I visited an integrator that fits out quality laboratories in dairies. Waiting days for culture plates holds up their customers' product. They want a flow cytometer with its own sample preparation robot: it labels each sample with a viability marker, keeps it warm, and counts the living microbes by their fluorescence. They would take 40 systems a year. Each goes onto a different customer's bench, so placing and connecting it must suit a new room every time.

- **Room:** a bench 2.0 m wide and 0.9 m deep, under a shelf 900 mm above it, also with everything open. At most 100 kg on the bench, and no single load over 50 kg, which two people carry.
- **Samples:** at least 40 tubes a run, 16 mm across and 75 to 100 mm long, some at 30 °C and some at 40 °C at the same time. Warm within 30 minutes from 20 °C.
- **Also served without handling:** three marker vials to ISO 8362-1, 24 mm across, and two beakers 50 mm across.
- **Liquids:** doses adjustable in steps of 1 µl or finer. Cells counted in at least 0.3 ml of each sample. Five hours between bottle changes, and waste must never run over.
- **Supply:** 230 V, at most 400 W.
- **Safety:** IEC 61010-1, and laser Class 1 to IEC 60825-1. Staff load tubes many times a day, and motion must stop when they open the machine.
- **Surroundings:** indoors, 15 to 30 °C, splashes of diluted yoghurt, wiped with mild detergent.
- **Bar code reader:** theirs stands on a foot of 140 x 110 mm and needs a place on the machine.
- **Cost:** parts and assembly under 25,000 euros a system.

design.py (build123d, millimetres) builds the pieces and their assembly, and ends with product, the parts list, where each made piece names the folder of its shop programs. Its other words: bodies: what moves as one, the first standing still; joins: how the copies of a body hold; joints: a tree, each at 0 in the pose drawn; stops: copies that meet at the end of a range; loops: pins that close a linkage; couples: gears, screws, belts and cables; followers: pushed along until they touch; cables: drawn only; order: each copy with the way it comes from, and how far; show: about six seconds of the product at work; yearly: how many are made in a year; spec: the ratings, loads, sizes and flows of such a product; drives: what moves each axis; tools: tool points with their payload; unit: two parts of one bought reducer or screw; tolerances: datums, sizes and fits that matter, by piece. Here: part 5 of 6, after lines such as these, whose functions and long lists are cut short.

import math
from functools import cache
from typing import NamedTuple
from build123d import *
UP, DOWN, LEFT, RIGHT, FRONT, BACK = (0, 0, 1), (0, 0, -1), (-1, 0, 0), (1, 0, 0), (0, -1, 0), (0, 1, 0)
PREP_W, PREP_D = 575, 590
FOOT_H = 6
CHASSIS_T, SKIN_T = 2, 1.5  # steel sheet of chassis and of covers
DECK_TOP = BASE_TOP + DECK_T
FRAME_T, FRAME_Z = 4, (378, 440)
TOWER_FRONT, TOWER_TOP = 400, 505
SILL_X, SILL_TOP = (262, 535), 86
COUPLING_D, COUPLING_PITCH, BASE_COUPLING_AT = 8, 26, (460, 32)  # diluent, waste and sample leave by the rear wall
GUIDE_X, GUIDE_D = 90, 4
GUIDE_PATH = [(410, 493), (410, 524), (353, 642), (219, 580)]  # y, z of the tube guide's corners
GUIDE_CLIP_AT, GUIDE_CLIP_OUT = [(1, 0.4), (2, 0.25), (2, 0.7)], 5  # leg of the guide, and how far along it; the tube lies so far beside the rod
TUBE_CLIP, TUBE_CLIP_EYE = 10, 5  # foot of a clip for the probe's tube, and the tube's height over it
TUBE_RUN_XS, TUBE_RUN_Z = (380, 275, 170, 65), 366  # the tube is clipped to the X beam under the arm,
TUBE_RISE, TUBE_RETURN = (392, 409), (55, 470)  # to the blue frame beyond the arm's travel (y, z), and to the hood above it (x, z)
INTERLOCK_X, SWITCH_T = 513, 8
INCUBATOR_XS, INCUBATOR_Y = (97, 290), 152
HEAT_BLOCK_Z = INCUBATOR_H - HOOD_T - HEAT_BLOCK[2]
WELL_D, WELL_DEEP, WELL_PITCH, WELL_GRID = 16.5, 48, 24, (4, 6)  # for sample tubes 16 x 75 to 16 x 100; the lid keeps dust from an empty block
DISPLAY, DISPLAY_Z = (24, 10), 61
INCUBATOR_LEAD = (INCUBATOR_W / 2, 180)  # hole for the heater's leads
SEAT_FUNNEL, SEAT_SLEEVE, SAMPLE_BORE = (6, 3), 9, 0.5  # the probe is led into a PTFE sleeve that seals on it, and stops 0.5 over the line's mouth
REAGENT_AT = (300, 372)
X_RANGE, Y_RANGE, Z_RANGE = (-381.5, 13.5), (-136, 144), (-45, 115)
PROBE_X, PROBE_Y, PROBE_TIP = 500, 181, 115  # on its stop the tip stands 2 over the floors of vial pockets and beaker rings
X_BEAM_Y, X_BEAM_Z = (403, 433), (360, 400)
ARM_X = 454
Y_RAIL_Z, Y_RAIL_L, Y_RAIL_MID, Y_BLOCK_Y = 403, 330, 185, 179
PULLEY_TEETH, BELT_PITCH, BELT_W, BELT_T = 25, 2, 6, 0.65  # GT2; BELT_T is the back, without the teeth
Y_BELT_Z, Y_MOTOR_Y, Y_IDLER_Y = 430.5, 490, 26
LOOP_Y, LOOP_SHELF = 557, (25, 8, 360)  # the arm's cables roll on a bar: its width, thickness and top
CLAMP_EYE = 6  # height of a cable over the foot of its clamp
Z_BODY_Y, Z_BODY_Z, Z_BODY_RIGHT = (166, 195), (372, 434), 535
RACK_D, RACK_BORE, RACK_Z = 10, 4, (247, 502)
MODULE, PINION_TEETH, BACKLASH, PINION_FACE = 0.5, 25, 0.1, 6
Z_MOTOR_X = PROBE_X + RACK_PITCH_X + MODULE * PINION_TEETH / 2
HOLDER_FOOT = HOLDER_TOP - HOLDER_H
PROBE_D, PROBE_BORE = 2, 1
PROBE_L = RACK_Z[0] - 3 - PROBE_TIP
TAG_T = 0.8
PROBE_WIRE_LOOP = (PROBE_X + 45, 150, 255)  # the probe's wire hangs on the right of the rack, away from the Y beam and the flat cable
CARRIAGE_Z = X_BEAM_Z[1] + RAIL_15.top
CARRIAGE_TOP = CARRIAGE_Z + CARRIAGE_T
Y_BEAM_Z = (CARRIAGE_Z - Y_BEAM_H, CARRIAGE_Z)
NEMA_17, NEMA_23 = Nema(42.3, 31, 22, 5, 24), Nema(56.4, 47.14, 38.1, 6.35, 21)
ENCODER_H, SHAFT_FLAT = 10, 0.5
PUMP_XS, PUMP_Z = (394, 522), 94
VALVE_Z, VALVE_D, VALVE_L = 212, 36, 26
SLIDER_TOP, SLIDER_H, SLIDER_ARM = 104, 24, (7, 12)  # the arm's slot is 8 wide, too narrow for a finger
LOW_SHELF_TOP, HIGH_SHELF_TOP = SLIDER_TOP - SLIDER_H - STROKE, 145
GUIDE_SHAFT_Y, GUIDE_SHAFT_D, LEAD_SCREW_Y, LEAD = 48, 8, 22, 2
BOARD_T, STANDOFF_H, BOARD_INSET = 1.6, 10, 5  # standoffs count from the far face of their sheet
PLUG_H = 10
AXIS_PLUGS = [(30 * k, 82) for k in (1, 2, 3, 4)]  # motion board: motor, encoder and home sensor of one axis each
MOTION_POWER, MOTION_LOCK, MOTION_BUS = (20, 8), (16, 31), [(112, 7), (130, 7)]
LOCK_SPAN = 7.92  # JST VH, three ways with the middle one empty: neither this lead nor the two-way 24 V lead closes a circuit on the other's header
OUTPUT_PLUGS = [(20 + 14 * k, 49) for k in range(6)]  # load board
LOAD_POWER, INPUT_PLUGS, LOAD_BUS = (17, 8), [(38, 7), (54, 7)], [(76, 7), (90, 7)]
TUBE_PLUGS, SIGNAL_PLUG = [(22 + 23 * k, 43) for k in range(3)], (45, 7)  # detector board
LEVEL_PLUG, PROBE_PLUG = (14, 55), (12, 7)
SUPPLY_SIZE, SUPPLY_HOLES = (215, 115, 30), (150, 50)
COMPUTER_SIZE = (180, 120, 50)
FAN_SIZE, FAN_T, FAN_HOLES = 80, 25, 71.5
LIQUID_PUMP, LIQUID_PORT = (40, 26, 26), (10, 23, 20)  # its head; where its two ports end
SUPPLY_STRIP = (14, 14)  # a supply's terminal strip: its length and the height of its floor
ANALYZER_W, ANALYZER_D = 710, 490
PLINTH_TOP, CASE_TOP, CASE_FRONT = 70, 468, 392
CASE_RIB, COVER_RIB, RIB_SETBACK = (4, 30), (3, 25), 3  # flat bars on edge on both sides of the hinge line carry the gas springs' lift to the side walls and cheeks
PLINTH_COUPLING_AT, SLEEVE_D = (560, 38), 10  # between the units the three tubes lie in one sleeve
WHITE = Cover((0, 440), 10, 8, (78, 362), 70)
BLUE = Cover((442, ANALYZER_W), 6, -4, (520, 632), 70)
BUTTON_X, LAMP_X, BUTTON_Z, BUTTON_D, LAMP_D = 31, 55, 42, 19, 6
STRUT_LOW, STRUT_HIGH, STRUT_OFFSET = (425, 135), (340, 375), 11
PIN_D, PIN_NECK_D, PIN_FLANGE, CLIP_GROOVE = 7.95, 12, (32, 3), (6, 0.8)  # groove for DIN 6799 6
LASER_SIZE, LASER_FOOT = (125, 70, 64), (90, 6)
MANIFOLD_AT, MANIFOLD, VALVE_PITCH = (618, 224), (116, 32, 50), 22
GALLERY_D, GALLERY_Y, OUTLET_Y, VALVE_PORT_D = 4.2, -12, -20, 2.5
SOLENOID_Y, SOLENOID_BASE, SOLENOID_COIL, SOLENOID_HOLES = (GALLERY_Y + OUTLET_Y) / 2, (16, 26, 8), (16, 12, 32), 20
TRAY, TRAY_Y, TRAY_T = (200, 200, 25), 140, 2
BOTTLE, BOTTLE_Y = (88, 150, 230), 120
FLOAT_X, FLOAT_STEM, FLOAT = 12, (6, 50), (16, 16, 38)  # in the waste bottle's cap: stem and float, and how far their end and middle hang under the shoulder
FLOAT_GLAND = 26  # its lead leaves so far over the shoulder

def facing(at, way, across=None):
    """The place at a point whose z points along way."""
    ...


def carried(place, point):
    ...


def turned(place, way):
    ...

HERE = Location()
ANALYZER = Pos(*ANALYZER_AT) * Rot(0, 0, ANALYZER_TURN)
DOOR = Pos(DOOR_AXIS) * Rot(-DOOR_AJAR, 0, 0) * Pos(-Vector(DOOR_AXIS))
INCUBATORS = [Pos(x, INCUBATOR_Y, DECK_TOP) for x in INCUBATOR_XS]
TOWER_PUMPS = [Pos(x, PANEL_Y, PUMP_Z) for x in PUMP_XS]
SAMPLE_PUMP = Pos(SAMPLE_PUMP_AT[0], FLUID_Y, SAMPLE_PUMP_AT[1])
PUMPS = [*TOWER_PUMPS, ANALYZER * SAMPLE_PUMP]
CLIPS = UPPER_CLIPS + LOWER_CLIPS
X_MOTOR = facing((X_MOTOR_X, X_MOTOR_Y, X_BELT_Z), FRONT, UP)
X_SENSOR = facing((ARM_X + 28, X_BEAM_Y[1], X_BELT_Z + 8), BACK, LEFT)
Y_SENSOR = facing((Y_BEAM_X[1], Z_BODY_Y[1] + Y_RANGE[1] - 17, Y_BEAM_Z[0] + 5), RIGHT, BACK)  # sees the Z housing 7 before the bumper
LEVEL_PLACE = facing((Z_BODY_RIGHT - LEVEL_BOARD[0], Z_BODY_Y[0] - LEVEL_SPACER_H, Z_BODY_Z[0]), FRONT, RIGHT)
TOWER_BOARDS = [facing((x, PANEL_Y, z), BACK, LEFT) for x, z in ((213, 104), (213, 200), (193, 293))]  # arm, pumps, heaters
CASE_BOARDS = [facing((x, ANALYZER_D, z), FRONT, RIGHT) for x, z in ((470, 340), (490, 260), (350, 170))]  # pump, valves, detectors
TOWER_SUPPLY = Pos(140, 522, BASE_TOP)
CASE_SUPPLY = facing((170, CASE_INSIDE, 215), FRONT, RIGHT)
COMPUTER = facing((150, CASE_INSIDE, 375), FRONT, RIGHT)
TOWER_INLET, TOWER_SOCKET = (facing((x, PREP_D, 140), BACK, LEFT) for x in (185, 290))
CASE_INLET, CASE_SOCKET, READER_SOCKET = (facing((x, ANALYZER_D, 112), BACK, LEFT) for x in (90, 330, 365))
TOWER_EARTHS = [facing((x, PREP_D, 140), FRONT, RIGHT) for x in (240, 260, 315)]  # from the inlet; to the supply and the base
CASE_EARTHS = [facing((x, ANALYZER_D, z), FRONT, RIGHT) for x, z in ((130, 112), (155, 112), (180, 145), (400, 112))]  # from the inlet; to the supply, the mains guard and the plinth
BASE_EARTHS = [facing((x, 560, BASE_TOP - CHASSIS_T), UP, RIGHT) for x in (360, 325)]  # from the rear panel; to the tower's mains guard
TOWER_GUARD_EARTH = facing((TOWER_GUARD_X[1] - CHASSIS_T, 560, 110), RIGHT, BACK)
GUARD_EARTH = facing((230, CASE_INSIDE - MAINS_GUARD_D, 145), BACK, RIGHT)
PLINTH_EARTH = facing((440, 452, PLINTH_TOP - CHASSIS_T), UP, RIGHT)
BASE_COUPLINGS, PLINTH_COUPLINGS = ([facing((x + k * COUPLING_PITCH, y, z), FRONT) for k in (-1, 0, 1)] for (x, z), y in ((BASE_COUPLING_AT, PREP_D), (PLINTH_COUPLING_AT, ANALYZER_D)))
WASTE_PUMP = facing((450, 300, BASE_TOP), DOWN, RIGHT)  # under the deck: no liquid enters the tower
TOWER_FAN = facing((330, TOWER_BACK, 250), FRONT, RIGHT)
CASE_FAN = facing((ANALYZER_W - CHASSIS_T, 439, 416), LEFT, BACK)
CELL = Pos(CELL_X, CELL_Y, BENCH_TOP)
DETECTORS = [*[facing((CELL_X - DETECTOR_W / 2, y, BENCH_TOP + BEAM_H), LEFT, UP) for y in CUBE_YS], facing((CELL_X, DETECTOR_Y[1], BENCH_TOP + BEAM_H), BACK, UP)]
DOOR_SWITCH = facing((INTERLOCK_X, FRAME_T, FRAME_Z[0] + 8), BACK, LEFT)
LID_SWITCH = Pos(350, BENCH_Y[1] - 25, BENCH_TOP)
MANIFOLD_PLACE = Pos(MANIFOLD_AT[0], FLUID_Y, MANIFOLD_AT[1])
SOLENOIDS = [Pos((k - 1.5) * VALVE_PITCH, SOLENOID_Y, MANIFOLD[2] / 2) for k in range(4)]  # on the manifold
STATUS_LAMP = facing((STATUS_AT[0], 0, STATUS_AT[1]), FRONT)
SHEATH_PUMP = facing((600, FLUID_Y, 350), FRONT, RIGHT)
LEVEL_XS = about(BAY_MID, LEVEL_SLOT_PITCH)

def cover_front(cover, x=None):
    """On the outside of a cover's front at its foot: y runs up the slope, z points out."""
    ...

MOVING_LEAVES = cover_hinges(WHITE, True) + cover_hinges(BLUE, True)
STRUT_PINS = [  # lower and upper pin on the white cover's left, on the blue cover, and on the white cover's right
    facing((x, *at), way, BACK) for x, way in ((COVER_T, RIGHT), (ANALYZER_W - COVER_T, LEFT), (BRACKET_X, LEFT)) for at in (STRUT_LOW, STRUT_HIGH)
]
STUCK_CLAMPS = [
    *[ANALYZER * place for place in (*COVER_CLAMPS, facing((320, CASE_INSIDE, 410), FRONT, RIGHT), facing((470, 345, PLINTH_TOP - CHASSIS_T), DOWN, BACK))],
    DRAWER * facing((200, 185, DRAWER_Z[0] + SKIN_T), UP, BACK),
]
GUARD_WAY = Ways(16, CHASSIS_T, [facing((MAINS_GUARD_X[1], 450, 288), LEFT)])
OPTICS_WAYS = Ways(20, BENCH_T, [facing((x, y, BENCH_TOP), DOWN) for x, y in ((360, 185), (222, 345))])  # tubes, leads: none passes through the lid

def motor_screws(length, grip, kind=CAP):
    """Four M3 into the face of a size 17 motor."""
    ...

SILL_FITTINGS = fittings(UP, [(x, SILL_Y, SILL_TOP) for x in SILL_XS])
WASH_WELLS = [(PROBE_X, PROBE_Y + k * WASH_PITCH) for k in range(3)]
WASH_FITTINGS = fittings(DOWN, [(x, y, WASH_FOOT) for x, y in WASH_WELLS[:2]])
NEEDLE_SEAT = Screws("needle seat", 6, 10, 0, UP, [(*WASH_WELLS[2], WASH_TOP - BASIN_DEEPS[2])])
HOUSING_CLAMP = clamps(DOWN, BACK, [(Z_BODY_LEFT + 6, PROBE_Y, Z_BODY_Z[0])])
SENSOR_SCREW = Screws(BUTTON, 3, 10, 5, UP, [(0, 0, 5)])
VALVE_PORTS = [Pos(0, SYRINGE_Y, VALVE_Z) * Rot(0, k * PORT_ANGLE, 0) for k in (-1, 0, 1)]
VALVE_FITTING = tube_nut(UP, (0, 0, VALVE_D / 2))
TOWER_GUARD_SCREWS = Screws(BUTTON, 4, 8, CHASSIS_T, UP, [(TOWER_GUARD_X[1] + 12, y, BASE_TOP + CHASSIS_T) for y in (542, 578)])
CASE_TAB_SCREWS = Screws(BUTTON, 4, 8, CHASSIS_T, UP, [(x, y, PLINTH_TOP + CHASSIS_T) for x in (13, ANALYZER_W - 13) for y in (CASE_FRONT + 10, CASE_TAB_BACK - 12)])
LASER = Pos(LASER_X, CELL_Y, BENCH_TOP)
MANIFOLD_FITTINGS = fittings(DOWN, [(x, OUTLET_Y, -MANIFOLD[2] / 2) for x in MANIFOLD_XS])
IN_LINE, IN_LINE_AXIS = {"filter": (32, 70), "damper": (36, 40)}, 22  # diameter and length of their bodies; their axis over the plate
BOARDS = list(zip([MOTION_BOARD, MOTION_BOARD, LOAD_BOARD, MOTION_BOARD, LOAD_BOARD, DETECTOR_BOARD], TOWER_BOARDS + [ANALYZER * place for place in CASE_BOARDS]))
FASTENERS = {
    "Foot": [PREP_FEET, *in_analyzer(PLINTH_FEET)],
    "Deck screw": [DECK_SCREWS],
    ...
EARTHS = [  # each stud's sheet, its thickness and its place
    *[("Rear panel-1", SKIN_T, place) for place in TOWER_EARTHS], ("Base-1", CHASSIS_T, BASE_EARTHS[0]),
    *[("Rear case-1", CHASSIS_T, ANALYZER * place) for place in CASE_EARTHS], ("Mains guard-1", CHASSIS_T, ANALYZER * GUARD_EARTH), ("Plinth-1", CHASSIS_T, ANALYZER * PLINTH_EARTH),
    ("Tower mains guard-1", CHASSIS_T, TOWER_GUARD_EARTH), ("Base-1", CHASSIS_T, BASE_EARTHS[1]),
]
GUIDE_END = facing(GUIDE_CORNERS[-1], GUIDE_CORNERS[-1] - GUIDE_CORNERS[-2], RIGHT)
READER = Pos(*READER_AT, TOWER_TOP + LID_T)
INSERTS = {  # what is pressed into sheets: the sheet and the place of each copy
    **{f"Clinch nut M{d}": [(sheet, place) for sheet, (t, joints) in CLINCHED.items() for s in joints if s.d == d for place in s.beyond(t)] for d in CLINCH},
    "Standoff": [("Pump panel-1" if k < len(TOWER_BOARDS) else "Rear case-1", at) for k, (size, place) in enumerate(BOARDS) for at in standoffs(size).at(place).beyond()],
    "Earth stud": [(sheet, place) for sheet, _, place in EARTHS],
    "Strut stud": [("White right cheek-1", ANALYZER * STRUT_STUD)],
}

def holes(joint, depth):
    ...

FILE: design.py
def of(name, *joints):
    """The copies of a fastener in these of its joints, or in all."""
    numbers = [k for k, s in enumerate(FASTENERS[name]) for _ in s.seats]
    return [f"{name}-{n + 1}" for n, k in enumerate(numbers) if not joints or k in joints]


def some(name, *numbers):
    return [f"{name}-{n}" for n in numbers]


def one(*names, n=1):
    return [f"{name}-{n}" for name in names]


def put(copies, way=None, travel=40, **more):
    copies = [copies] if isinstance(copies, str) else copies
    return {"put": copies, **({"from": tuple(way), "travel": travel} if way else {}), **more}


def drive_in(name, *joints):
    """Steps that fit a fastener, one for each way that its heads point."""
    ways = {}
    for k in joints or range(len(FASTENERS[name])):
        ways.setdefault(tuple(round(v, 5) for v in FASTENERS[name][k].out), []).append(k)
    return [put(of(name, *ks), way, FASTENERS[name][0].length + 2) for way, ks in ways.items()]


def inserts(sheet):
    """The nuts, studs and standoffs of a sheet, each with its place."""
    return {f"{name}-{k + 1}": place for name, copies in INSERTS.items() for k, (owner, place) in enumerate(copies) if owner == sheet}


def with_inserts(sheet):
    """A group: a sheet, and what is pressed into it."""
    over_lips = [*CASE_TAB_SCREWS.at(ANALYZER).beyond(CHASSIS_T), *TOWER_GUARD_SCREWS.beyond(CHASSIS_T)]
    ways, feet, on_lips = {}, [], {copy: place for copy, place in inserts(sheet).items() if place.position.Z < 2 * FOOT_H or place in over_lips}
    for copy, place in inserts(sheet).items():
        if copy in on_lips:
            inward = sum((p.position - place.position for p in on_lips.values()), Vector()).normalized()
            feet.append(put(copy, path=[turned(place, (0, 0, 3)), (inward.X * 40, inward.Y * 40, 0), (0, 0, -PLINTH_TOP)]))
        else:
            ways.setdefault(tuple(round(v, 5) for v in turned(place, UP if copy.startswith("Clinch") else DOWN)), []).append(copy)
    return group(sheet.lower(), put(sheet), *feet, *[put(copies, way, 14) for way, copies in ways.items()])


def group(name, *steps):
    return {"group": name, "steps": list(steps)}


def slide(name, on, moves, at, axis, span, **more):
    return {"name": name, "type": "slide", "on": on, "moves": moves, "at": tuple(at), "axis": axis, "range": span, **more}


def hinge(name, on, moves, place, way=UP, **more):
    return {"name": name, "type": "hinge", "on": on, "moves": moves, "at": tuple(place.position), "axis": turned(place, way), **more}


MOTOR_HOLES = holes(motor_screws(0, 0), 4.5)
A_LEFT, A_RIGHT, A_FRONT, A_BACK = (turned(ANALYZER, way) for way in (LEFT, RIGHT, FRONT, BACK))
WHITE_OUT, BLUE_OUT = (turned(ANALYZER * cover_front(cover), UP) for cover in (WHITE, BLUE))
WHITE_IN, BLUE_IN = (tuple(-Vector(way)) for way in (WHITE_OUT, BLUE_OUT))
BELT_FEED, RACK_FEED = PULLEY_TEETH * BELT_PITCH / 360, math.pi * MODULE * PINION_TEETH / 360  # mm a degree
PUMP_NAMES = ["reagent pump", "diluent pump", "sample pump"]
STRUT_NAMES = [("white strut", "white", 1), ("blue strut", "blue", 1), ("right white strut", "white", 2)]  # each with its cover and the number of its gas spring
PROBE_UP = {"Z": Z_RANGE[1]}


def pump_steps(k):
    n, front, back = k + 1, turned(PUMPS[k], FRONT), turned(PUMPS[k], BACK)
    return [
        group(f"slider {n}", put(f"Slider-{n}"), put(f"Ball bush-{2 * n - 1}", DOWN), put(f"Ball bush-{2 * n}", UP), put(f"Lead nut-{n}", UP, 60), *drive_in("Lead nut screw", k)),
        group(f"screw drive {n}", put(one("Pump motor", "Lead screw", n=n)), put(f"Motor shelf-{n}", DOWN, 155), *drive_in("Pump motor screw", k)),
        group(f"valve {n}", put(one("Valve", "Valve plug", n=n)), put(one("Syringe", "Plunger", n=n), DOWN, 12), *drive_in("Tube nut", *range(3 * k, 3 * n))),
        group(
            f"pump {n}",
            put(f"Pump plate-{n}"), put(f"Home sensor-{n + 2}", back), *drive_in("Sensor screw", k + 2),
            put(f"Bearing shelf-{n}", back), *drive_in("Shelf screw", k), put(one("Bearing outer ring", "Bearing inner ring", n=n), UP, 20),
            put(f"@slider {n}", back, 80), put(f"Guide shaft-{n}", UP, 145), put(f"@screw drive {n}", UP, 150), *drive_in("Shelf screw", k + 3),
            put(one("Valve motor", "Valve motor shaft", n=n), back), *drive_in("Valve motor screw", k),
            put(f"@valve {n}", front), *drive_in("Valve screw", k), *drive_in("Plunger screw", k),
        ),
    ]


def incubator_steps(k):
    n = k + 1
    return [
        group(f"heated block {n}", put(f"Incubator block-{n}"), put(f"Heater mat-{n}", DOWN), *drive_in("Thermal cut-out", k), *drive_in("Thermistor", k)),
    ], [
        put(f"Incubator chassis-{n}", UP), put(f"Deck grommet-{n}", DOWN, 12), put(f"Temperature display-{n}", FRONT, 20), put(some("Block spacer", *range(4 * k + 1, 4 * k + 5)), UP, 80),
        put(f"@heated block {n}", UP, 80), *drive_in("Incubator screw", k), put(f"Incubator hood-{n}", UP, 90), *drive_in("Incubator hood screw", k),
    ]


def board_steps(names, ks):
    return [put(names, turned(BOARDS[ks[0]][1], UP), 20), *drive_in("Board screw", *ks)]


def earth_steps(*numbers):
    return [put(some(name, *numbers), turned(EARTHS[numbers[0] - 1][2], UP), 15) for name in ("Toothed washer", "Earth tag", "Earth nut")]


def pin_steps(n):
    """A strut pin, screwed to its wall while both sides are in reach, and its half of the stay."""
    inward = turned(ANALYZER * STRUT_PINS[n - 1], UP)
    return [put(f"Strut pin-{n}", inward, 20), *(drive_in("Strut screw", n - 1) if n <= len(FASTENERS["Strut screw"]) else []), put(f"Stay eye-{n}", inward, 20)]


def strut_steps(k):
    """With the hinged cover held open at 73.5 degrees, its pins stand 385 apart, and the gas spring slips on at its free length.
    The cover is then lowered to 70 degrees, and the stay's link is closed."""
    _, colour, n = STRUT_NAMES[k]
    pin = ANALYZER * STRUT_PINS[2 * k]
    return [put(one(f"{colour.title()} gas spring", f"{colour.title()} gas spring rod", n=n), turned(pin, UP), 16), put(some("Circlip", 2 * k + 1, 2 * k + 2), turned(pin, FRONT), 15)]


COVER_PATH = [tuple(Vector(A_FRONT) * 55), (0, 0, 420)]
UNDER_THE_RIB = [(0, 0, -CASE_RIB[1]), turned(ANALYZER, (0, -100, 0))]
ARM_ORDER = [
    group("X motor unit", put(one("X motor", "X motor shaft")), put("X pulley-1", FRONT), *drive_in("Set screw", 0), put("X motor plate-1", FRONT), *drive_in("X motor screw")),
    group("Y motor unit", put(one("Y motor", "Y motor shaft")), put("Y pulley-1", UP), *drive_in("Set screw", 1)),
    group("probe", put("Probe-1"), put("Probe nut-1", UP, 45), put("Probe tag-1", UP, 30)),
    group(
        "arm",
        put("Y beam-1"), put(one("Y rail", "Y block"), RIGHT), *drive_in("Y rail screw"), put("Home sensor-2", RIGHT), *drive_in("Sensor screw", 1),
        put("Stop plate-1", FRONT), *drive_in("Stop plate screw"), put("Stop block-1", RIGHT), *drive_in("Stop block screw"), *drive_in("Bumper", 2, 3),
        put(some("Dowel pin", 1, 2), UP, 25), put("X carriage-1", UP), *drive_in("Y beam screw"), put("@Y motor unit", DOWN), put(some("Washer", 1, 2, 3, 4), UP, 10), *drive_in("Y motor screw"),
        put("Idler post-1", UP), put(one("Idler", "Idler hub", n=2), UP), *drive_in("Y idler screw"), put("Y belt-1", in_place="threaded"),
        put("Z housing-1", RIGHT), *drive_in("Y block screw"), put("Y belt pad-1", UP), put("Belt jaw-2", UP), *drive_in("Y clamp screw"),
        put("Rack bush-1", DOWN), put("Rack bush-2", UP), put(one("Z motor", "Z motor shaft"), BACK), *drive_in("Z motor screw"),
        *drive_in("Cable clamp", 1, 2, 3), put("Light barrier-1", DOWN), *drive_in("Barrier screw"), put("Rack-1", UP, 200), put("Pinion-1", FRONT, 30), *drive_in("Pinion set screw"), put("Spring plunger-1", FRONT, 25),
        put("Stop collar-1", UP, 20), *drive_in("Collar set screw"), *drive_in("Tube grip"), put(some("Board spacer", 1, 2), FRONT, 10), put("Level board-1", FRONT, 20), *drive_in("Level board screw"),
        put("Probe holder-1", DOWN, 20), *drive_in("Cover screw", 4), put("Home flag-1", BACK, 10), *drive_in("Cover screw", 3), put("@probe", DOWN, 35),
    ),
]
PREP_ORDER = [
    *pump_steps(0), *pump_steps(1), *ARM_ORDER, *incubator_steps(0)[0], *incubator_steps(1)[0],
    group(
        "deck",
        put("Deck-1"), *incubator_steps(0)[1], *incubator_steps(1)[1], put("Vial holder-1", UP), *drive_in("Vial holder screw"), put("Vial plate-1", UP),
        put(some("Beaker ring", 1, 2), UP), *drive_in("Ring screw"), put("Wash station-1", UP), *drive_in("Wash station screw"), *drive_in("Block fitting", 0), *drive_in("Needle seat"), put("Liquid pump-1", DOWN), *drive_in("Waste pump screw"),
    ),
    group("sill", put("@sill-1"), put(some("Tube union", 1, 2), UP, 20)),
    group("guide", put("Tube guide-1"), put("Nut-1", DOWN, 20), put("Tube eye-1", turned(GUIDE_END, UP), 15), put(some("Guide clip", 1, 2, 3), LEFT, 10)),
    # The X beam and its uprights come as the numbered set in which they were reamed.
    group("gantry", put("X beam-1"), put(some("Beam dowel", 1, 2), LEFT, 20), put(some("Beam dowel", 3, 4), RIGHT, 20), put("Left upright-1", LEFT), put("Right upright-1", RIGHT), *drive_in("X beam screw")),
    group("tower mains guard", put("@tower mains guard-1"), *drive_in("Cable clamp", 4), *earth_steps(11)),
    group("hood", put("@tower hood-1"), put("Tower lid-1", UP), *drive_in("Lid screw"), put("@guide", UP, 20), put("Nut-2", DOWN, 15)),
    group(
        "rear panel",
        put("@rear panel-1"), put(one("Tower mains inlet", "Tower data socket"), BACK, 55), put("Fan-1", FRONT), *drive_in("Tower fan screw"), put(some("Nut", 5, 6, 7, 8), FRONT, 10), *earth_steps(1, 2, 3),
    ),
    group("upper guard", put("Upper guard-1"), put(some("Door catch", 1, 2), FRONT, 20), *drive_in("Catch screw"), put("Guard roof-1", UP, 10)),
    group("incubator lid", put("Incubator lid-1"), put("Lid knob-1", UP, 10)),
    group("door", put("Door-1"), *drive_in("Striker"), put(some("Nut", 3, 4), turned(DOOR, BACK), 10), put("Switch cam-1", turned(DOOR, BACK), 10)),
    group(
        "frame and guard",
        put("Blue frame-1"), *[put(f"Guard clip-{k + 1}", turned(place, UP), 20) for k, place in enumerate(CLIPS)], *drive_in("Clip screw"),
        put(one("Door switch", "Switch plunger"), BACK, 20), *drive_in("Interlock screw", 0), put([*one("Door hinge", "Door leaf"), *one("Door hinge", "Door leaf", n=2)], DOWN), *drive_in("Door hinge screw", 0, 1),
        put("@door", turned(DOOR, DOWN)), *drive_in("Door hinge screw", 2, 3),
    ),
    group(
        "preparation unit",
        put("@base-1"), put(["Wide grommet-1", *some("Grommet", 1, 2)], UP, 10), put(some("Quick coupling", 1, 2, 3), BACK, 15), put("Status lamp-1", FRONT, 30), *drive_in("Foot", 0), put("@gantry", UP), *drive_in("Upright screw"), put(some("Guard block", 1, 2, 3, 4), UP), *drive_in("Guard block screw"),
        put("Loop shelf-1", BACK, 50), *drive_in("Loop shelf screw"), *drive_in("Cable clamp", 0), put("@pump panel-1", FRONT, 60), *drive_in("Panel screw"), put("Panel grommet-1", FRONT, 10),
        put("@bay cover-1", FRONT), *drive_in("Cover screw", 0),
        put(["X rail-1", *some("X block", 1, 2)], UP), *drive_in("X rail screw"), *drive_in("Stop post"), *drive_in("Bumper", 0, 1), put("Home sensor-1", BACK), *drive_in("Sensor screw", 0),
        put("Tensioner-1", BACK), *drive_in("Tensioner screw"), put(one("Idler", "Idler hub"), BACK), *drive_in("X idler screw"),
        put("@X motor unit", path=[(0, 28, 0), (0, 0, 10), (0, 130, 0)]), *drive_in("X motor plate screw"), put("X belt-1", in_place="threaded"),
        put("@pump 1", FRONT, 90), put("@pump 2", FRONT, 90), *drive_in("Pump screw", 0, 1), put("@sill", FRONT, 50), *drive_in("Cover screw", 1),
        *earth_steps(4, 12), put("Power supply-1", BACK, 130), *drive_in("Supply screw", 0), *board_steps([*some("Motion board", 1, 2), "Load board-1"], (0, 1, 2)),
        put("@tower mains guard", path=[(0, 0, 30), (0, 80, 0)]), *drive_in("Mains guard screw"), put("@deck", UP, 60), *drive_in("Deck screw"), *drive_in("Deck knob"),
        put("@arm", UP, 100), *drive_in("X block screw"), put("X belt pad-1", LEFT, 60), put("Belt jaw-1", LEFT, 60), *drive_in("X clamp screw"), put("Arm cover-1", LEFT), *drive_in("Cover screw", 2),
        put("Left side cover-1", LEFT, 50), put("Right side cover-1", RIGHT, 50), *drive_in("Side cover screw"), put("Blanking plug-1", LEFT, 10), put("Blanking plug-2", RIGHT, 10), put("@hood", UP, 140), put("@rear panel", BACK, 60), *drive_in("Rear panel screw"),
        put("Reagent bottle-1", UP, 100), put("Reagent cap-1", UP), put("@incubator lid", UP),  # while the deck is open from above
        put("@frame and guard", UP, 600), *drive_in("Frame screw"), put(some("Tube clip", 1, 2, 3, 4, 6), FRONT, 10), put("Tube clip-5", RIGHT, 10), put("@upper guard", UP, 60), put("Corner guard-1", LEFT), put("Corner guard-2", RIGHT),
        *drive_in("Guard screw"), *drive_in("Guard knob"),
    ),
]
ANALYZER_ORDER = [
    *pump_steps(2),
    group(
        "drawer",
        put("Drawer-1"), put("Drawer face-1", A_FRONT), put(one("Slide rail", "Slide runner"), A_LEFT), put(one("Slide rail", "Slide runner", n=2), A_RIGHT), *drive_in("Slide screw", 2, 3),
        put("@drawer rib-1", A_LEFT), put("@drawer rib-2", A_RIGHT), *drive_in("Slide screw", 0, 1), put(["Keyboard-1", "Stuck clamp-5"], UP),
    ),
    group("injector", put("Injector foot-1"), put("Needle-1", UP, 15)),
    group(
        "flow cell",
        put("Sheath cone-1"), put("Chamber seal-1", DOWN, 10), put("@injector", DOWN, 20), *drive_in("Cone screw"), put("Cell seal-1", UP), put("Flow cell-1", UP), put("Cell seal-2", UP),
        put(some("Cell spacer", 1, 2, 3, 4), UP), put("Waste cap-1", UP), *drive_in("Flow cell screw"), *drive_in("Tube nut", 9, 10, 11, 12),
    ),
    group(
        "detectors",
        put("Detector block-1"), put("Field stop-1", A_FRONT), put(some("Dichroic cube", 1, 2), UP), put("Detector cover-1", UP), *drive_in("Optics lid screw", 1),
        put(some("Bandpass filter", 1, 2), A_LEFT), put("Bandpass filter-3", A_BACK), put(some("Photomultiplier", 1, 2), A_LEFT), put("Photomultiplier-3", A_BACK), *drive_in("Photomultiplier screw"),
    ),
    *[group(f"lens cell {n}", put(f"Lens-{n}"), put(f"Lens lock ring-{n}", A_RIGHT, 15)) for n in (1, 2)],
    *[group(f"lens {n}", put(f"Lens positioner-{n}"), put(f"@lens cell {n}", A_LEFT, 10)) for n in (1, 2)],
    group(
        "optics",
        put("Optical plate-1"), put(some("Dowel pin", 3, 4), UP, 25), *[put(name, UP) for name in ("Laser-1", "@flow cell", "@lens 1", "@lens 2", "Lens positioner-3")], *drive_in("Cell foot screw"),
        put("Objective-1", A_BACK, 35), put("@detectors", UP), *drive_in("Bench screw", 1, 2, 3, 4, 5),
        *drive_in("Beam stop"), put("Lid switch-1", UP), *drive_in("Interlock screw", 1),
    ),
    group("optics lid", put("Optics lid-1"), put("Lid magnet-1", A_FRONT, 10)),
    group("mains guard", put("@mains guard-1"), put("Grommet-4", A_RIGHT, 10), *earth_steps(9)),
    group("strap", put("Monitor strap-1"), put(some("Strap pad", 1, 2), WHITE_OUT, 10)),
    group("strut bracket", put("Strut bracket-1"), *pin_steps(5)),
    group("manifold", put("Manifold-1"), put(some("Valve seal", *range(1, 9)), UP, 10), put(some("Solenoid valve", 1, 2, 3, 4), UP), *drive_in("Solenoid screw"), *drive_in("Block fitting", 1, 2, 3), *drive_in("Pressure sensor")),
    group(
        "fluidics",
        put("@fluidics plate-1"), put(some("Wide grommet", 4, 5), A_FRONT, 10), put("@pump 3", A_FRONT, 90), *drive_in("Pump screw", 2), put("@manifold", A_FRONT), *drive_in("Manifold screw"),
        *drive_in("Sheath filter"), *drive_in("Pulse damper"), put("Liquid pump-2", A_FRONT), *drive_in("Liquid pump screw"),
    ),

    group(
        "rear case",
        put("@rear case-1"), put("Case rib-1", A_FRONT, 10), put(["Power supply-2", "Computer-1"], A_FRONT, 60), *drive_in("Supply screw", 1, 2), *board_steps(["Motion board-3", "Load board-2", "Detector board-1"], (3, 4, 5)),
        put("Fan-2", path=UNDER_THE_RIB), put("Fan guard-1", A_RIGHT), *drive_in("Case fan screw"), put(some("Nut", 9, 10, 11, 12), path=[turned(ANALYZER, (-10, 0, 0)), *UNDER_THE_RIB]), put(["Case mains inlet-1", *some("Case data socket", 1, 2)], A_BACK, 55),
        *earth_steps(5, 6, 7, 8), *pin_steps(1), *pin_steps(3), put("@mains guard", A_FRONT, 70), *drive_in("Case screw", 3), put("Stuck clamp-3", A_FRONT, 10),
    ),
    group(
        "white cover",
        put("@white skin-1"), put("White rib-1", turned(ANALYZER * MOVING_LEAVES[0], DOWN), 10), put("White left cheek-1", A_LEFT), put("@white right cheek-1", A_RIGHT), put("Finger scoop-1", WHITE_IN), put(some("Stuck clamp", 1, 2), turned(STUCK_CLAMPS[0], UP), 10),
        put(one("Monitor", "Screen glass", "Bezel seal"), WHITE_OUT, 60), put("@strap", WHITE_IN, 60), *drive_in("Case screw", 2), *pin_steps(2), *pin_steps(6),
    ),
    group(
        "blue cover",
        put("@blue skin-1"), put("Blue rib-1", turned(ANALYZER * MOVING_LEAVES[2], DOWN), 10), put("Blue left cheek-1", A_LEFT), put("Blue right cheek-1", A_RIGHT), put(some("Level window", 1, 2), BLUE_IN), *pin_steps(4),
    ),
    group(
        "analyzer",
        put("@plinth-1"), put([*some("Wide grommet", 2, 3), "Grommet-3"], UP, 10), put(some("Quick coupling", 4, 5, 6), A_BACK, 15), *earth_steps(10), put("Stuck clamp-4", DOWN, 10), *drive_in("Foot", 1), put(one("Power button", "Pilot lamp"), A_FRONT), put("@drawer", DOWN, 70), *drive_in("Plinth screw", 0, 1),
        *drive_in("Isolator"), put("@optics", UP), *drive_in("Bench screw", 0), put("@optics lid", UP, 130), *drive_in("Optics lid screw", 0),
        put("@strut bracket", UP), *drive_in("Plinth screw", 2), put("@fluidics", UP), put("@rear case", A_BACK, 110), *drive_in("Case screw", 0, 1, 4), put("Drip tray-1", UP),
        put(some("Fluid bottle", 1, 2), UP), put("Float switch cap-1", UP, 70), put("Bottle cap-1", UP),
        put("@white cover", path=COVER_PATH), put("@blue cover", path=COVER_PATH),
        put([f"Cover {half}-{n}" for n in (1, 2, 3, 4) for half in ("hinge", "leaf")], UP), *drive_in("Cover hinge screw"), *strut_steps(0), *strut_steps(2), *strut_steps(1),
    ),
]

BODIES = {
    "frame": [],
    "door": [*one("Door", "Switch cam"), *some("Door leaf", 1, 2), *of("Door hinge screw", 2, 3), *of("Striker"), *some("Nut", 3, 4)],
    "switch plunger": ["Switch plunger-1"],
    "arm": [
        *one("X carriage", "Y beam", "Y rail", "Y motor", "Y belt", "Arm cover", "Idler post", "X belt pad", "Belt jaw", "Stop plate", "Stop block"), *some("X block", 1, 2), *some("Dowel pin", 1, 2), *one("Idler hub", "Home sensor", n=2),
        *[c for name in ("X block screw", "X clamp screw", "Y beam screw", "Y rail screw", "Y motor screw", "Y idler screw", "Stop plate screw", "Stop block screw") for c in of(name)], *of("Bumper", 2, 3), *of("Cover screw", 2), *of("Sensor screw", 1),
        *some("Washer", 1, 2, 3, 4), *of("Cable clamp", 1, 2),
    ],
    "Z unit": [
        *one("Y block", "Z housing", "Z motor", "Y belt pad", "Light barrier", "Level board", "Spring plunger"), "Belt jaw-2", *of("Cable clamp", 3), *some("Rack bush", 1, 2), *some("Board spacer", 1, 2),
        *[c for name in ("Y block screw", "Y clamp screw", "Z motor screw", "Barrier screw", "Level board screw") for c in of(name)],
    ],
    "rack": [*one("Rack", "Stop collar", "Probe holder", "Probe", "Probe nut", "Probe tag", "Home flag", "Tube grip"), *of("Collar set screw"), *of("Cover screw", 3, 4)],
    "X rotor": [*one("X motor shaft", "X pulley"), *of("Set screw", 0)],
    "Y rotor": [*one("Y motor shaft", "Y pulley"), *of("Set screw", 1)],
    "Z rotor": [*one("Z motor shaft", "Pinion"), *of("Pinion set screw")],
    "X idler": ["Idler-1"],
    "Y idler": ["Idler-2"],
    **{f"{name} slider": [*one("Slider", "Lead nut", "Plunger", n=k + 1), *some("Ball bush", 2 * k + 1, 2 * k + 2), *of("Lead nut screw", k), *of("Plunger screw", k)] for k, name in enumerate(PUMP_NAMES)},
    **{f"{name} screw": one("Lead screw", "Bearing inner ring", n=k + 1) for k, name in enumerate(PUMP_NAMES)},
    **{f"{name} valve": one("Valve motor shaft", "Valve plug", n=k + 1) for k, name in enumerate(PUMP_NAMES)},
    "drawer": [*one("Drawer", "Drawer face", "Keyboard"), "Stuck clamp-5", *some("Slide runner", 1, 2), *of("Slide screw", 2, 3)],
    "white cover": [
        *one("White skin", "White left cheek", "White right cheek", "White rib", "Finger scoop", "Monitor", "Screen glass", "Bezel seal", "Monitor strap"), *one("Strut pin", "Circlip", "Stay eye", n=2), *some("Cover leaf", 1, 2), *inserts("White skin-1"),
        *some("Strap pad", 1, 2), *some("Stuck clamp", 1, 2), *of("Cover hinge screw", 4, 5), *of("Case screw", 2), *of("Strut screw", 1), *one("Strut pin", "Circlip", "Stay eye", n=6), "Strut stud-1",
    ],
    "blue cover": [
        *one("Blue skin", "Blue left cheek", "Blue right cheek", "Blue rib"), *one("Strut pin", "Circlip", "Stay eye", n=4), *some("Level window", 1, 2), *some("Cover leaf", 3, 4), *inserts("Blue skin-1"),
        *of("Cover hinge screw", 6, 7), *of("Strut screw", 3),
    ],
    **{f"{name} {part}": [f"{colour.title()} gas spring{copy}-{n}"] for name, colour, n in STRUT_NAMES for part, copy in (("tube", ""), ("rod", " rod"))},
}


# ================================================================ cables and tubes
def leg(body, start, moves, end=(None, None, None), place=HERE):
    """A run on one body. Each word of moves is a straight to new coordinates; a bare letter takes that of the end."""
    corners = [Vector(start)]
    for word in moves.split():
        point = list(corners[-1])
        for step in word.split(","):
            k = "xyz".index(step[0])
            point[k] = float(step[1:]) if step[1:] else end[k]
        corners += [Vector(point)] * (math.dist(point, tuple(corners[-1])) > 0.01)
    return body, [Vector(carried(place, p)) for p in corners]


def cable(d, finish, *legs, sleeve_d=0):
    """Legs one after the other, their corners bent at three and a half diameters, or those of the sleeve that it lies in."""
    stops = []
    for body, corners in legs:
        ways = [(b - a).normalized() for a, b in zip(corners, corners[1:])]
        stops.append((body, corners[0], ways[0]))
        for corner, a, b in zip(corners[1:], ways, ways[1:]):
            back = 3.5 * (sleeve_d or d) * math.tan(math.radians(a.get_angle(b)) / 2)
            stops += [(body, corner - a * back, a), (body, corner + b * back, b)]
        stops.append((body, corners[-1], ways[-1]))
    return {"d": d, "finish": finish, "through": [[body, tuple(at), tuple(way)] for body, at, way in stops]}


def lead(d, start, moves, end, place=HERE, finish="black rubber"):
    return cable(d, finish, leg("frame", start, moves, end, place))


def tube(*legs):
    return cable(PROBE_D, "clear", *legs)


def plug(board, at):
    return carried(board, (*at, STANDOFF_H + BOARD_T + PLUG_H))


def terminal(supply, k):
    """Screw terminals: 0 to 3 give 24 V, then come live, neutral and earth."""
    return carried(supply, ((SUPPLY_SIZE[0] - SUPPLY_STRIP[0]) / 2, 14 * (3 - k) * (1 if supply == CASE_SUPPLY else -1), SUPPLY_STRIP[1]))


def mouth(joint, place=HERE, k=0):
    """Where the tube leaves a fitting."""
    return carried(place, Vector(joint.seats[k]) + Vector(joint.out) * 9)


def valve_port(pump, k, out=0):
    return mouth(VALVE_FITTING, pump * VALVE_PORTS[k] * Pos(0, 0, out))


def pump_port(pump, side):
    """Of a liquid pump: -1 and 1."""
    x, y, z = LIQUID_PORT
    return carried(pump, (side * x, -y, z))


def in_line_port(part, side):
    return carried(facing(part.seats[0], part.out, part.across), (0, side * (IN_LINE[part.kind][1] / 2 + 10), IN_LINE_AXIS))


def tag(stud, t, x, y):
    """Where an earth wire leaves its tag, toward x or y of the stud's place."""
    return carried(stud, (4.5 * x, 4.5 * y, t + 1.8))


def earth_wire(start, moves, end, place=HERE):
    return lead(2.5, start, moves, end, place, "#9ab520 plastic")


def from_valve(pump, k, moves, end=(None, None, None), place=HERE):
    x, _, z = valve_port(pump, k, 12)
    return leg("frame", valve_port(pump, k), f"x{x},z{z} {moves}", end, place)


def backward(run):
    return run[0], run[1][::-1]


def mains_leads(inlet, studs, t, supply, lanes, place=HERE):
    live, neutral, ground = (carried(inlet, (x, y, -45)) for x, y in ((8, -6), (-8, -6), (0, 8)))
    above, below = tag(studs[0], t, 0, 1), tag(studs[1], t, 0, -1)
    ends = [terminal(supply, k) for k in (4, 5, 6)]
    return [
        lead(2.5, live, lanes[0], ends[0], place, "brown plastic"),
        lead(2.5, neutral, lanes[1], ends[1], place, "blue plastic"),
        earth_wire(ground, f"y{ground[1] - 12} z{above[2] + 24} x y z", above, place),
        earth_wire(below, f"z{below[2] - 22} {lanes[2]}", ends[2], place),
    ]


def pump_leads(pump, board, k, place=HERE):
    """Screw motor and valve motor, each with its encoder, and the home sensor, which joins the screw motor's lead."""
    y, back = pump.position.Y + 78 + 4 * k, LEAD_SCREW_Y + NEMA_17.side / 2
    return [
        lead(3, carried(pump, (0, back, HIGH_SHELF_TOP + 12)), f"y{y} x z y", plug(board, AXIS_PLUGS[k]), place),
        lead(3, carried(pump, (0, 40 + ENCODER_H, VALVE_Z + 8)), f"y{y + 4} x z y", plug(board, AXIS_PLUGS[k + 1]), place),
        lead(1.5, carried(pump, (17, SENSOR_SCREW.grip, SLIDER_TOP - 11)), f"y{y - 4} z y", carried(pump, (17, back, HIGH_SHELF_TOP + 6)), place),
    ]


def incubator_leads(k):
    """Heater mat and cut-out in series, thermistor, display: down through the deck, under the base, up into the tower."""
    x, y, z = carried(INCUBATORS[k], (*INCUBATOR_LEAD, 0))
    power, signal = plug(TOWER_BOARDS[2], OUTPUT_PLUGS[k]), plug(TOWER_BOARDS[2], INPUT_PLUGS[k])
    mat, cut_out = (y - 42, z + HEAT_BLOCK_Z - 1), x - WELL_PITCH

    def onward(n):
        return f"z{22 + 4 * n + 14 * k} y{474 + 4 * n} x{285 + 10 * k} z x y"

    return [
        lead(1.5, (x - 2.5, *mat), f"y{y - 2.5} {onward(0)}", power, finish="blue plastic"),
        lead(1.5, (x - 12, *mat), f"y{y - 20} x{cut_out} y{y + 2} z", (0, 0, z + 32.5), finish="red plastic"),
        lead(1.5, (cut_out + 7.5, y + 1.5, z + 40), f"x{x - 3} {onward(1)}", power, finish="red plastic"),
        lead(3, (x + WELL_PITCH - 4, y - 1, z + 40), f"x{x + 2.8} {onward(2)}", signal),
        lead(3, (x, INCUBATOR_Y + 10, z + DISPLAY_Z - DISPLAY[1] / 2), f"z{z + 8} y{y + 3} {onward(3)}", signal),
    ]


def coupling(place, outside=False):
    return carried(place, (0, 0, -13 if outside else 10))


def across_the_floor(k):
    """From a coupling on the base to its mate on the plinth; k of 3, which draw together into the sleeve."""
    side, floor = 2.5 * (k - 1), SLEEVE_D / 2 + 0.2
    return [
        leg("frame", coupling(BASE_COUPLINGS[k], True), f"y{PREP_D + 25} x{BASE_COUPLING_AT[0] + side},y{PREP_D + 65} y{PREP_D + 116 - side} x560,z{floor} x900"),
        backward(leg("frame", coupling(PLINTH_COUPLINGS[2 - k], True), f"y{ANALYZER_D + 25} x{PLINTH_COUPLING_AT[0] - side},y{ANALYZER_D + 65} y{ANALYZER_D + 116 - side} x460,z{floor} x150", place=ANALYZER)),
    ]


def to_the_cell(k, before, after, nut):
    """Through the fluidics plate, under the optical plate and up through it; k of 4 side by side."""
    x, y, _ = OPTICS_WAYS.places[0].position
    return f"{before} y{396 + 3 * k} z78 x{x + 4.5 - 3 * k} y{y} {after}", mouth(nut, CELL), ANALYZER


def reader_coil():
    """The reader's lead hangs on its stand in three loops, their far side higher."""
    ring = READER * Pos(0, 0, 92) * Rot(0, 0, 33) * Rot(35, 0, 0)
    turns = [(ring * Rot(0, 0, 45 * k), (50 + 5 * math.cos(k), 0, 8 - 0.6 * k)) for k in range(3, 27)]
    return [["frame", carried(place, at), turned(place, BACK)] for place, at in turns]


def out_of_guard(k):
    """The 24 V leads leave the mains guard side by side."""
    _, y, z = GUARD_WAY.places[0].position
    return f"y{y + 3 * (-1) ** (k + 1)} z{z + (-3 if k else 3)}"


def stay(k):
    """Hangs slack beside the gas spring until its cover is open."""
    x = carried(STRUT_PINS[2 * k], (0, 0, PIN_FLANGE[1] + 1.3))[0]
    (y0, z0), (y1, z1) = STRUT_LOW, STRUT_HIGH
    return cable(2, "stainless steel", leg("frame", (x, y0 - 10, z0), f"y{y0 - 30}", place=ANALYZER), leg(f"{STRUT_NAMES[k][1]} cover", (x, y1 - 50, z0 + 40), f"z{z1 - 50} y{y1 - 7},z{z1 - 7}", place=ANALYZER))


ARM_BOARD, PUMP_BOARD, HEATER_BOARD = TOWER_BOARDS
SAMPLE_BOARD, VALVE_BOARD, AMPLIFIER = CASE_BOARDS
Z_PLUG = (Z_MOTOR_X, Z_BODY_Y[1] + 40, Y_RAIL_Z - NEMA_17.side / 2)
Y_PLUG = (ARM_X, Y_MOTOR_Y + NEMA_17.side / 2, CARRIAGE_Z - 20)
CASE_PORTS = [carried(COMPUTER, (COMPUTER_SIZE[0] / 2, y, 22)) for y in (-45, -25, -5, 15, 35)]
PORTS = [mouth(MANIFOLD_FITTINGS, MANIFOLD_PLACE, k) for k in range(4)]
WASTE, SHEATH = [(x, BOTTLE_Y) for x in LEVEL_XS]
WELL_PORTS = [*[mouth(WASH_FITTINGS, k=k) for k in range(2)], (*WASH_WELLS[2], NEEDLE_SEAT.seats[0][2] - NEEDLE_SEAT.length)]
SEAT_Z = NEEDLE_SEAT.seats[0][2] + 9 - SEAT_FUNNEL[1] - SEAT_SLEEVE + 0.5 - PROBE_TIP  # Z with the probe in the needle seat
UNIONS = [(x, y, z + 13) for x, y, z in SILL_FITTINGS.seats]
READER_LEAD = cable(
    4, "#4a4a52 rubber", leg("frame", carried(READER, (0, 26, 176)), "z672"), leg("frame", carried(READER, (-4, 70, 22)), "y615 z3 x900"),
    backward(leg("frame", carried(READER_SOCKET, (0, 0, 8)), f"y{ANALYZER_D + 60} z3 x150", place=ANALYZER)),
)
READER_LEAD["through"][2:2] = reader_coil()
TO_THE_GUIDE = (
    f"z350 y{X_BEAM_Y[0] - TUBE_CLIP_EYE} x400,z{TUBE_RUN_Z} x50 x{FRAME_T + TUBE_CLIP_EYE},y{TUBE_RISE[0]} z{TUBE_RETURN[1]} x35,y{TOWER_FRONT - TUBE_CLIP_EYE} "
    f"x{GUIDE_X - GUIDE_CLIP_OUT} z555 y{GUIDE_PATH[2][0]},z{GUIDE_PATH[2][1]} y245,z592 y226,z594"
)
PROBE_TUBE = cable(  # from the reagent pump in nine clips round the arm's sweep to the guide's eye, in a hanging loop to the grip on the hollow rack, and onto the probe
    PROBE_D, "white plastic", from_valve(TOWER_PUMPS[0], 2, TO_THE_GUIDE), leg("frame", (0, 10, 9), "y-14", place=GUIDE_END),
    leg("rack", (PROBE_X, PROBE_Y, RACK_Z[1] + 20), f"z{PROBE_TIP + PROBE_L}"),
)
PROBE_TUBE["through"][-2:-2] = [["frame", (180, 205, 456), RIGHT], ["rack", (PROBE_X - 60, PROBE_Y, RACK_Z[1] + 62), RIGHT]]
LOOP_Z = (LOOP_SHELF[2] + CLAMP_EYE, CARRIAGE_TOP + CLAMP_EYE)

# Rails, in each unit: 100-240 V from the switched, fused inlet; 24 V 8.8 A from the supply; 5 V 1 A from a converter on each board, behind a fuse of 0.5 A.
# Each earth wire has a stud of its own: the inlet's, the supply's, and the bonds to base, plinth and both mains guards, which screen all other metal from the mains.
# A motion board's motor rail, 24 V 4.5 A at most, runs through a fuse of 5 A, the board's lock plug and a MOSFET. The door's switch has a pole for each of the tower's boards,
#     and so cuts X, Y, Z and both pumps; the analyzer's board has a wire link there. The MOSFET is held on by the rail that it feeds, so it drops out with the door, and stays out
#     until the run is restarted on the screen; it then charges the drivers' 400 uF with 2.6 A. The controller reads the rail before and behind it, ends its move when the door opens,
# and can drop the MOSFET itself: by the screen's stop key, or when the two poles disagree, as with a welded one, it has no stop button.
# A motion board has an STM32F405 at 168 MHz, with a timer for each STEP line and one that counts each encoder, and four TMC2209 modules, 1.7 A, whose current, microsteps and
#     faults go by a serial line. At eighth steps X and Y take 25.6 kHz at full speed, and Z 31.8 kHz. Each plug carries motor, encoder and home sensor.
# Motion board 1: plug 1 X, 1.5 A; plug 2 Y, 1.3 A, by a flat cable in a rolling loop; plug 3 Z, 1.5 A, and plug 4 the level board, whose pulses that plug's timer counts,
#     by a flat cable in a rolling and a hanging loop. The steppers hold without brakes.
# Motion board 2: screw motor 1.3 A with its encoder and home sensor, and valve motor 1.5 A with its index as home, of both tower pumps. Motion board 3: those of the sample pump.
#     With the 1 ml syringe a screw motor gets 0.2 A, and stalls at 31 N. At a lag of 0.4 steps, 18 N, the controller stops it and reports the dose as failed: less the seal's 7 N that is 7 bar.
# Load board 1 (six MOSFETs, each behind a fuse of 2 A): both heater mats, 1.25 A, each through its cut-out, the fan, the waste pump, 0.25 A, and the status lamp; inputs: thermistors, with the displays' supply.
# Load board 2: four solenoid valves, 0.1 A each, sheath pump 0.25 A, laser 1 A; input 1 the pressure sensor; input 2 lends its 24 V to the fan. The optics lid's switch goes to the laser's own interlock.
#     The waste bottle's float switch lies between input 2's sense pin and ground: when it opens, or its lead is off, the sheath pump, the waste pump and the run stop.
# The computer, fused at its input, serves monitor, keyboard, reader, button, lamp and the RS-485 bus. Each motion board has a TVS array at its bus plugs.
# Liquids: all tubes are 2 across; the two sample lines have a bore of 0.5, the others of 1.5.
# Reagent pump: left port its bottle, right port the probe. Diluent pump: left port the wash well, right port the sheath bottle. Their middle ports are linked,
#     so that in bypass diluent is pushed through the probe, into the waste well. The wash well holds 1.6 ml under its spill; the waste pump lifts all to the waste bottle.
# Sample pump: left port the needle seat (2.5 m, 0.49 ml, and 0.002 ml under the probe's tip), right port the needle (0.9 m, 0.18 ml). With the probe sealed in the seat, the reagent pump
#     pushes 1 ml while the sample pump draws, both at 2 mm/s. The first 0.55 ml, old rinse and the sample's front, go through needle and purge valve to waste; the other 0.45 ml are counted.
#     Sheath fluid from the middle port chases the sample, flushes the needle's line in bypass, and is pushed back through the seat, whose basin drains to waste.
# Sheath fluid: bottle, pump, filter, pulse damper, manifold. The pump's speed is set by the pressure sensor to hold 0.3 bar, which drives 5.6 ml a minute through the cell.
#     Valves from the left: the cell's outlet, its purge port, sheath to the cell, sheath to the sample valve.
CABLES = [
    # ---- preparation unit
    *mains_leads(TOWER_INLET, TOWER_EARTHS, SKIN_T, TOWER_SUPPLY, ("y534 z104.5 x222 x,y z", "y534 z107.5 x216 x,y z", "y x z")),
    *[lead(4, terminal(TOWER_SUPPLY, k + 1), "z x y", plug(board, at)) for k, (board, at) in enumerate(zip(TOWER_BOARDS, (MOTION_POWER, MOTION_POWER, LOAD_POWER)))],
    earth_wire(tag(TOWER_EARTHS[2], SKIN_T, 1, 0), "x345 z110 x385 y z x", tag(BASE_EARTHS[0], CHASSIS_T, 1, 0)),
    earth_wire(tag(TOWER_GUARD_EARTH, CHASSIS_T, 0, -1), "z84 x302 z x", tag(BASE_EARTHS[1], CHASSIS_T, -1, 0)),
    *[
        lead(3, carried(DOOR_SWITCH, (-15 - 4 * k, 8, SWITCH_T / 2)), f"z{409 - 4 * k} x{PREP_W - 7} y{392 - 4 * k} z{348.7 - 3.4 * k} x{sum(PUMP_XS) / 2} y{544 - 4 * k} x{300 + 4 * k} y{518 - 4 * k} x260 z x y", plug(board, MOTION_LOCK))
        for k, board in enumerate((ARM_BOARD, PUMP_BOARD))
    ],
    lead(3, carried(WASTE_PUMP, (-11, 0, 42)), "x400 y492 x290 z x y", plug(HEATER_BOARD, OUTPUT_PLUGS[3])),
    lead(3, carried(STATUS_LAMP, (0, 0, -22)), "y100 z13 y480 x279 z318 x z y", plug(HEATER_BOARD, OUTPUT_PLUGS[4])),
    lead(3, carried(TOWER_SOCKET, (0, 0, -22)), "y505 x z y", plug(ARM_BOARD, MOTION_BUS[0])),
    lead(3, plug(ARM_BOARD, MOTION_BUS[1]), "y476 z y", plug(PUMP_BOARD, MOTION_BUS[1])),
    lead(3, plug(PUMP_BOARD, MOTION_BUS[0]), "y476 x,z y", plug(HEATER_BOARD, LOAD_BUS[1])),
    lead(3, carried(TOWER_FAN, (-36, 20, FAN_T)), "y500 z x y", plug(HEATER_BOARD, OUTPUT_PLUGS[2])),
    lead(4, carried(X_MOTOR, (-NEMA_23.side / 2, 0, -34)), "z340 y532 x z y", plug(ARM_BOARD, AXIS_PLUGS[0])),
    lead(1.5, carried(X_SENSOR, (10, -5, 2.5)), "z363 y526 z334 x z y", plug(ARM_BOARD, AXIS_PLUGS[0])),
    cable(
        3, "black rubber", leg("frame", plug(ARM_BOARD, AXIS_PLUGS[1]), f"y536 z{LOOP_Z[0]} x180,y{LOOP_Y - 1.6} x275"),
        leg("arm", (ARM_X + 30, LOOP_Y - 1.6, LOOP_Z[1]), f"x{ARM_X - 34} z y533 x y", Y_PLUG),
    ),
    cable(
        3, "black rubber", leg("frame", plug(ARM_BOARD, AXIS_PLUGS[2]), f"y536 z{LOOP_Z[0]} x150,y{LOOP_Y + 1.6} x275"),
        leg("arm", (ARM_X + 30, LOOP_Y + 1.6, LOOP_Z[1]), f"x{ARM_X - 26} y388 z{Y_BEAM_Z[0] - CLAMP_EYE} x{ARM_X} y175 z275"),
        leg("Z unit", (HOUSING_CLAMP.seats[0][0], 163, 275), f"z{Z_BODY_Z[0] - CLAMP_EYE} y x z", Z_PLUG),
    ),
    cable(1.5, "black rubber", leg("arm", carried(Y_SENSOR, (5, -5, 2.5)), "z368 y388 x478 z430 y530 z x y", Y_PLUG)),
    cable(1.5, "black rubber", leg("Z unit", (528, PROBE_Y + 16.5, Z_BODY_Z[0] - 1.5), "y z", (528, Z_PLUG[1] - 10, Z_PLUG[2]))),
    # The level board's three cores (5 V, ground, pulses) leave its plug sideways, and join the flat cable at the Z motor.
    cable(2.5, "black rubber", leg("Z unit", carried(LEVEL_PLACE, (*LEVEL_PLUG, BOARD_T + 8)), "x542 z y x", (Z_MOTOR_X + NEMA_17.side / 2, Z_PLUG[1], Y_RAIL_Z))),
    cable(
        1, "black rubber", leg("Z unit", carried(LEVEL_PLACE, (*PROBE_PLUG, BOARD_T + 8)), "y149.8 z360"),
        leg("rack", PROBE_WIRE_LOOP, "z y x", (PROBE_X + 5.5, PROBE_Y, HOLDER_FOOT - TAG_T / 2 - 0.2)),
    ),
    *pump_leads(TOWER_PUMPS[0], PUMP_BOARD, 0), *pump_leads(TOWER_PUMPS[1], PUMP_BOARD, 2), *incubator_leads(0), *incubator_leads(1),
    PROBE_TUBE,
    tube(leg("frame", WELL_PORTS[1], "z24 x418 y340 z x y", pump_port(WASTE_PUMP, -1))),
    tube(from_valve(TOWER_PUMPS[0], 0, "x y z", (*REAGENT_AT, DECK_TOP + 8))),
    tube(from_valve(TOWER_PUMPS[1], 0, "x478 z150 x,y,z125 z", UNIONS[1])),
    tube(leg("frame", (*UNIONS[1][:2], SILL_TOP - 10), "z36 y250 x,y z", WELL_PORTS[0])),
    tube(from_valve(TOWER_PUMPS[1], 2, "z353 x436 z150 x,y,z125 z", UNIONS[0])),
    tube(leg("frame", valve_port(TOWER_PUMPS[1], 1), "z342 y428.5 x y z", valve_port(TOWER_PUMPS[0], 1))),
    tube(leg("frame", (*UNIONS[0][:2], SILL_TOP - 10), "z y", coupling(BASE_COUPLINGS[0]))),
    tube(leg("frame", pump_port(WASTE_PUMP, 1), "y400 y430,z y", coupling(BASE_COUPLINGS[1]))),
    tube(leg("frame", WELL_PORTS[2], "z y250 x,y280 y", coupling(BASE_COUPLINGS[2]))),
    # ---- from unit to unit: diluent and sample, which join the drain in its sleeve; data
    *[cable(PROBE_D, "clear", *across_the_floor(k), sleeve_d=SLEEVE_D) for k in (0, 2)],
    cable(SLEEVE_D, "black rubber", *across_the_floor(1)),
    cable(6, "black rubber", leg("frame", carried(TOWER_SOCKET, (0, 0, 8)), "y645 z3.2 x850"), backward(leg("frame", carried(CASE_SOCKET, (0, 0, 8)), "y535 z3.2 x100", place=ANALYZER))),
    READER_LEAD,
    # ---- analyzer
    *mains_leads(CASE_INLET, CASE_EARTHS, CHASSIS_T, CASE_SUPPLY, ("y432 x z y", "y436 x z y", "y440 x z y"), ANALYZER),
    earth_wire(tag(CASE_EARTHS[2], CHASSIS_T, 1, 0), "x205 y x", tag(GUARD_EARTH, CHASSIS_T, -1, 0), ANALYZER),
    earth_wire(tag(CASE_EARTHS[3], CHASSIS_T, 1, 0), "x420 y z x", tag(PLINTH_EARTH, CHASSIS_T, -1, 0), ANALYZER),
    lead(3, terminal(CASE_SUPPLY, 0), f"{out_of_guard(0)} x322 z y x", carried(COMPUTER, (COMPUTER_SIZE[0] / 2, -55, 10)), ANALYZER),
    lead(4, terminal(CASE_SUPPLY, 1), f"{out_of_guard(1)} x z y", plug(SAMPLE_BOARD, MOTION_POWER), ANALYZER),
    lead(4, terminal(CASE_SUPPLY, 2), f"{out_of_guard(2)} x440 x470,z x y", plug(VALVE_BOARD, LOAD_POWER), ANALYZER),
    # The analyzer's pump has no door: a wire link closes its board's lock plug.
    lead(1, plug(SAMPLE_BOARD, (MOTION_LOCK[0] - LOCK_SPAN / 2, MOTION_LOCK[1])), "y458 x y", plug(SAMPLE_BOARD, (MOTION_LOCK[0] + LOCK_SPAN / 2, MOTION_LOCK[1])), ANALYZER, "red plastic"),
    lead(3, carried(CASE_FAN, (-34, -20, FAN_T)), "x655 y436 z x y", plug(VALVE_BOARD, INPUT_PLUGS[1]), ANALYZER),
    lead(3, carried(MANIFOLD_PLACE, (MANIFOLD[0] / 2 + 16, GALLERY_Y, -7)), "z146 x560 y416 z x y", plug(VALVE_BOARD, INPUT_PLUGS[0]), ANALYZER),
    # The float switch's lead rises in a loop, so that the cap lifts off its bottle.
    lead(3, (WASTE[0] + FLOAT_X, WASTE[1], PLINTH_TOP + TRAY_T + BOTTLE[2] + FLOAT_GLAND), "z410 x553,y222 z298 y426 x,z y", plug(VALVE_BOARD, INPUT_PLUGS[1]), ANALYZER),
    lead(3, carried(READER_SOCKET, (0, 0, -22)), "y440 z y x", CASE_PORTS[3], ANALYZER),
    lead(3, carried(CASE_SOCKET, (0, 0, -22)), "y452 x z y", plug(VALVE_BOARD, LOAD_BUS[0]), ANALYZER),
    lead(3, plug(VALVE_BOARD, LOAD_BUS[1]), "y452 x,z y", plug(SAMPLE_BOARD, MOTION_BUS[1]), ANALYZER),
    lead(3, plug(SAMPLE_BOARD, MOTION_BUS[0]), "y446 z x300 x275,y x", CASE_PORTS[2], ANALYZER),
    *pump_leads(SAMPLE_PUMP, SAMPLE_BOARD, 0, ANALYZER),
    *[lead(3, carried(MANIFOLD_PLACE * place, (0, 0, SOLENOID_BASE[2] + SOLENOID_COIL[2])), f"z{312 - 4 * k} x564 y{400 - 4 * k} x,y{440 - 4 * k},z y", plug(VALVE_BOARD, OUTPUT_PLUGS[k]), ANALYZER) for k, place in enumerate(SOLENOIDS)],
    lead(3, carried(SHEATH_PUMP, (-11, 0, 42)), "x553 z y410 x,y445 y", plug(VALVE_BOARD, OUTPUT_PLUGS[4]), ANALYZER),
    lead(4, carried(LASER, (0, LASER_SIZE[1] / 2, 44)), "y300 z180 y398 x330 z250 x370,y412 x z y", plug(VALVE_BOARD, OUTPUT_PLUGS[5]), ANALYZER),
    lead(3, carried(LID_SWITCH, (10, 10, SWITCH_T)), "z124 x226,y349 z84 y398 x z y", carried(LASER, (30, LASER_SIZE[1] / 2, 44)), ANALYZER),

    *[lead(2.5, carried(DETECTORS[k], (0, 0, 50)), f"x{217 + 6 * k} y341 z75 y{418 - 4 * k} x z y", plug(AMPLIFIER, TUBE_PLUGS[k]), ANALYZER) for k in (0, 1)],
    lead(2.5, carried(DETECTORS[2], (11, 0, 42)), "z177 x218,y349 z79 y410 x406 z y430 x,y452 y", plug(AMPLIFIER, TUBE_PLUGS[2]), ANALYZER),
    lead(4, plug(AMPLIFIER, SIGNAL_PLUG), "y432 x338 z y x", CASE_PORTS[0], ANALYZER),
    lead(3, (BUTTON_X, 28, BUTTON_Z), "y100 x41,y140 y403 z y x", carried(COMPUTER, (-COMPUTER_SIZE[0] / 2, -35, 22)), ANALYZER),
    lead(3, (LAMP_X, 14, BUTTON_Z), "y100 x45,y140 y407 z y x", carried(COMPUTER, (-COMPUTER_SIZE[0] / 2, -15, 22)), ANALYZER),
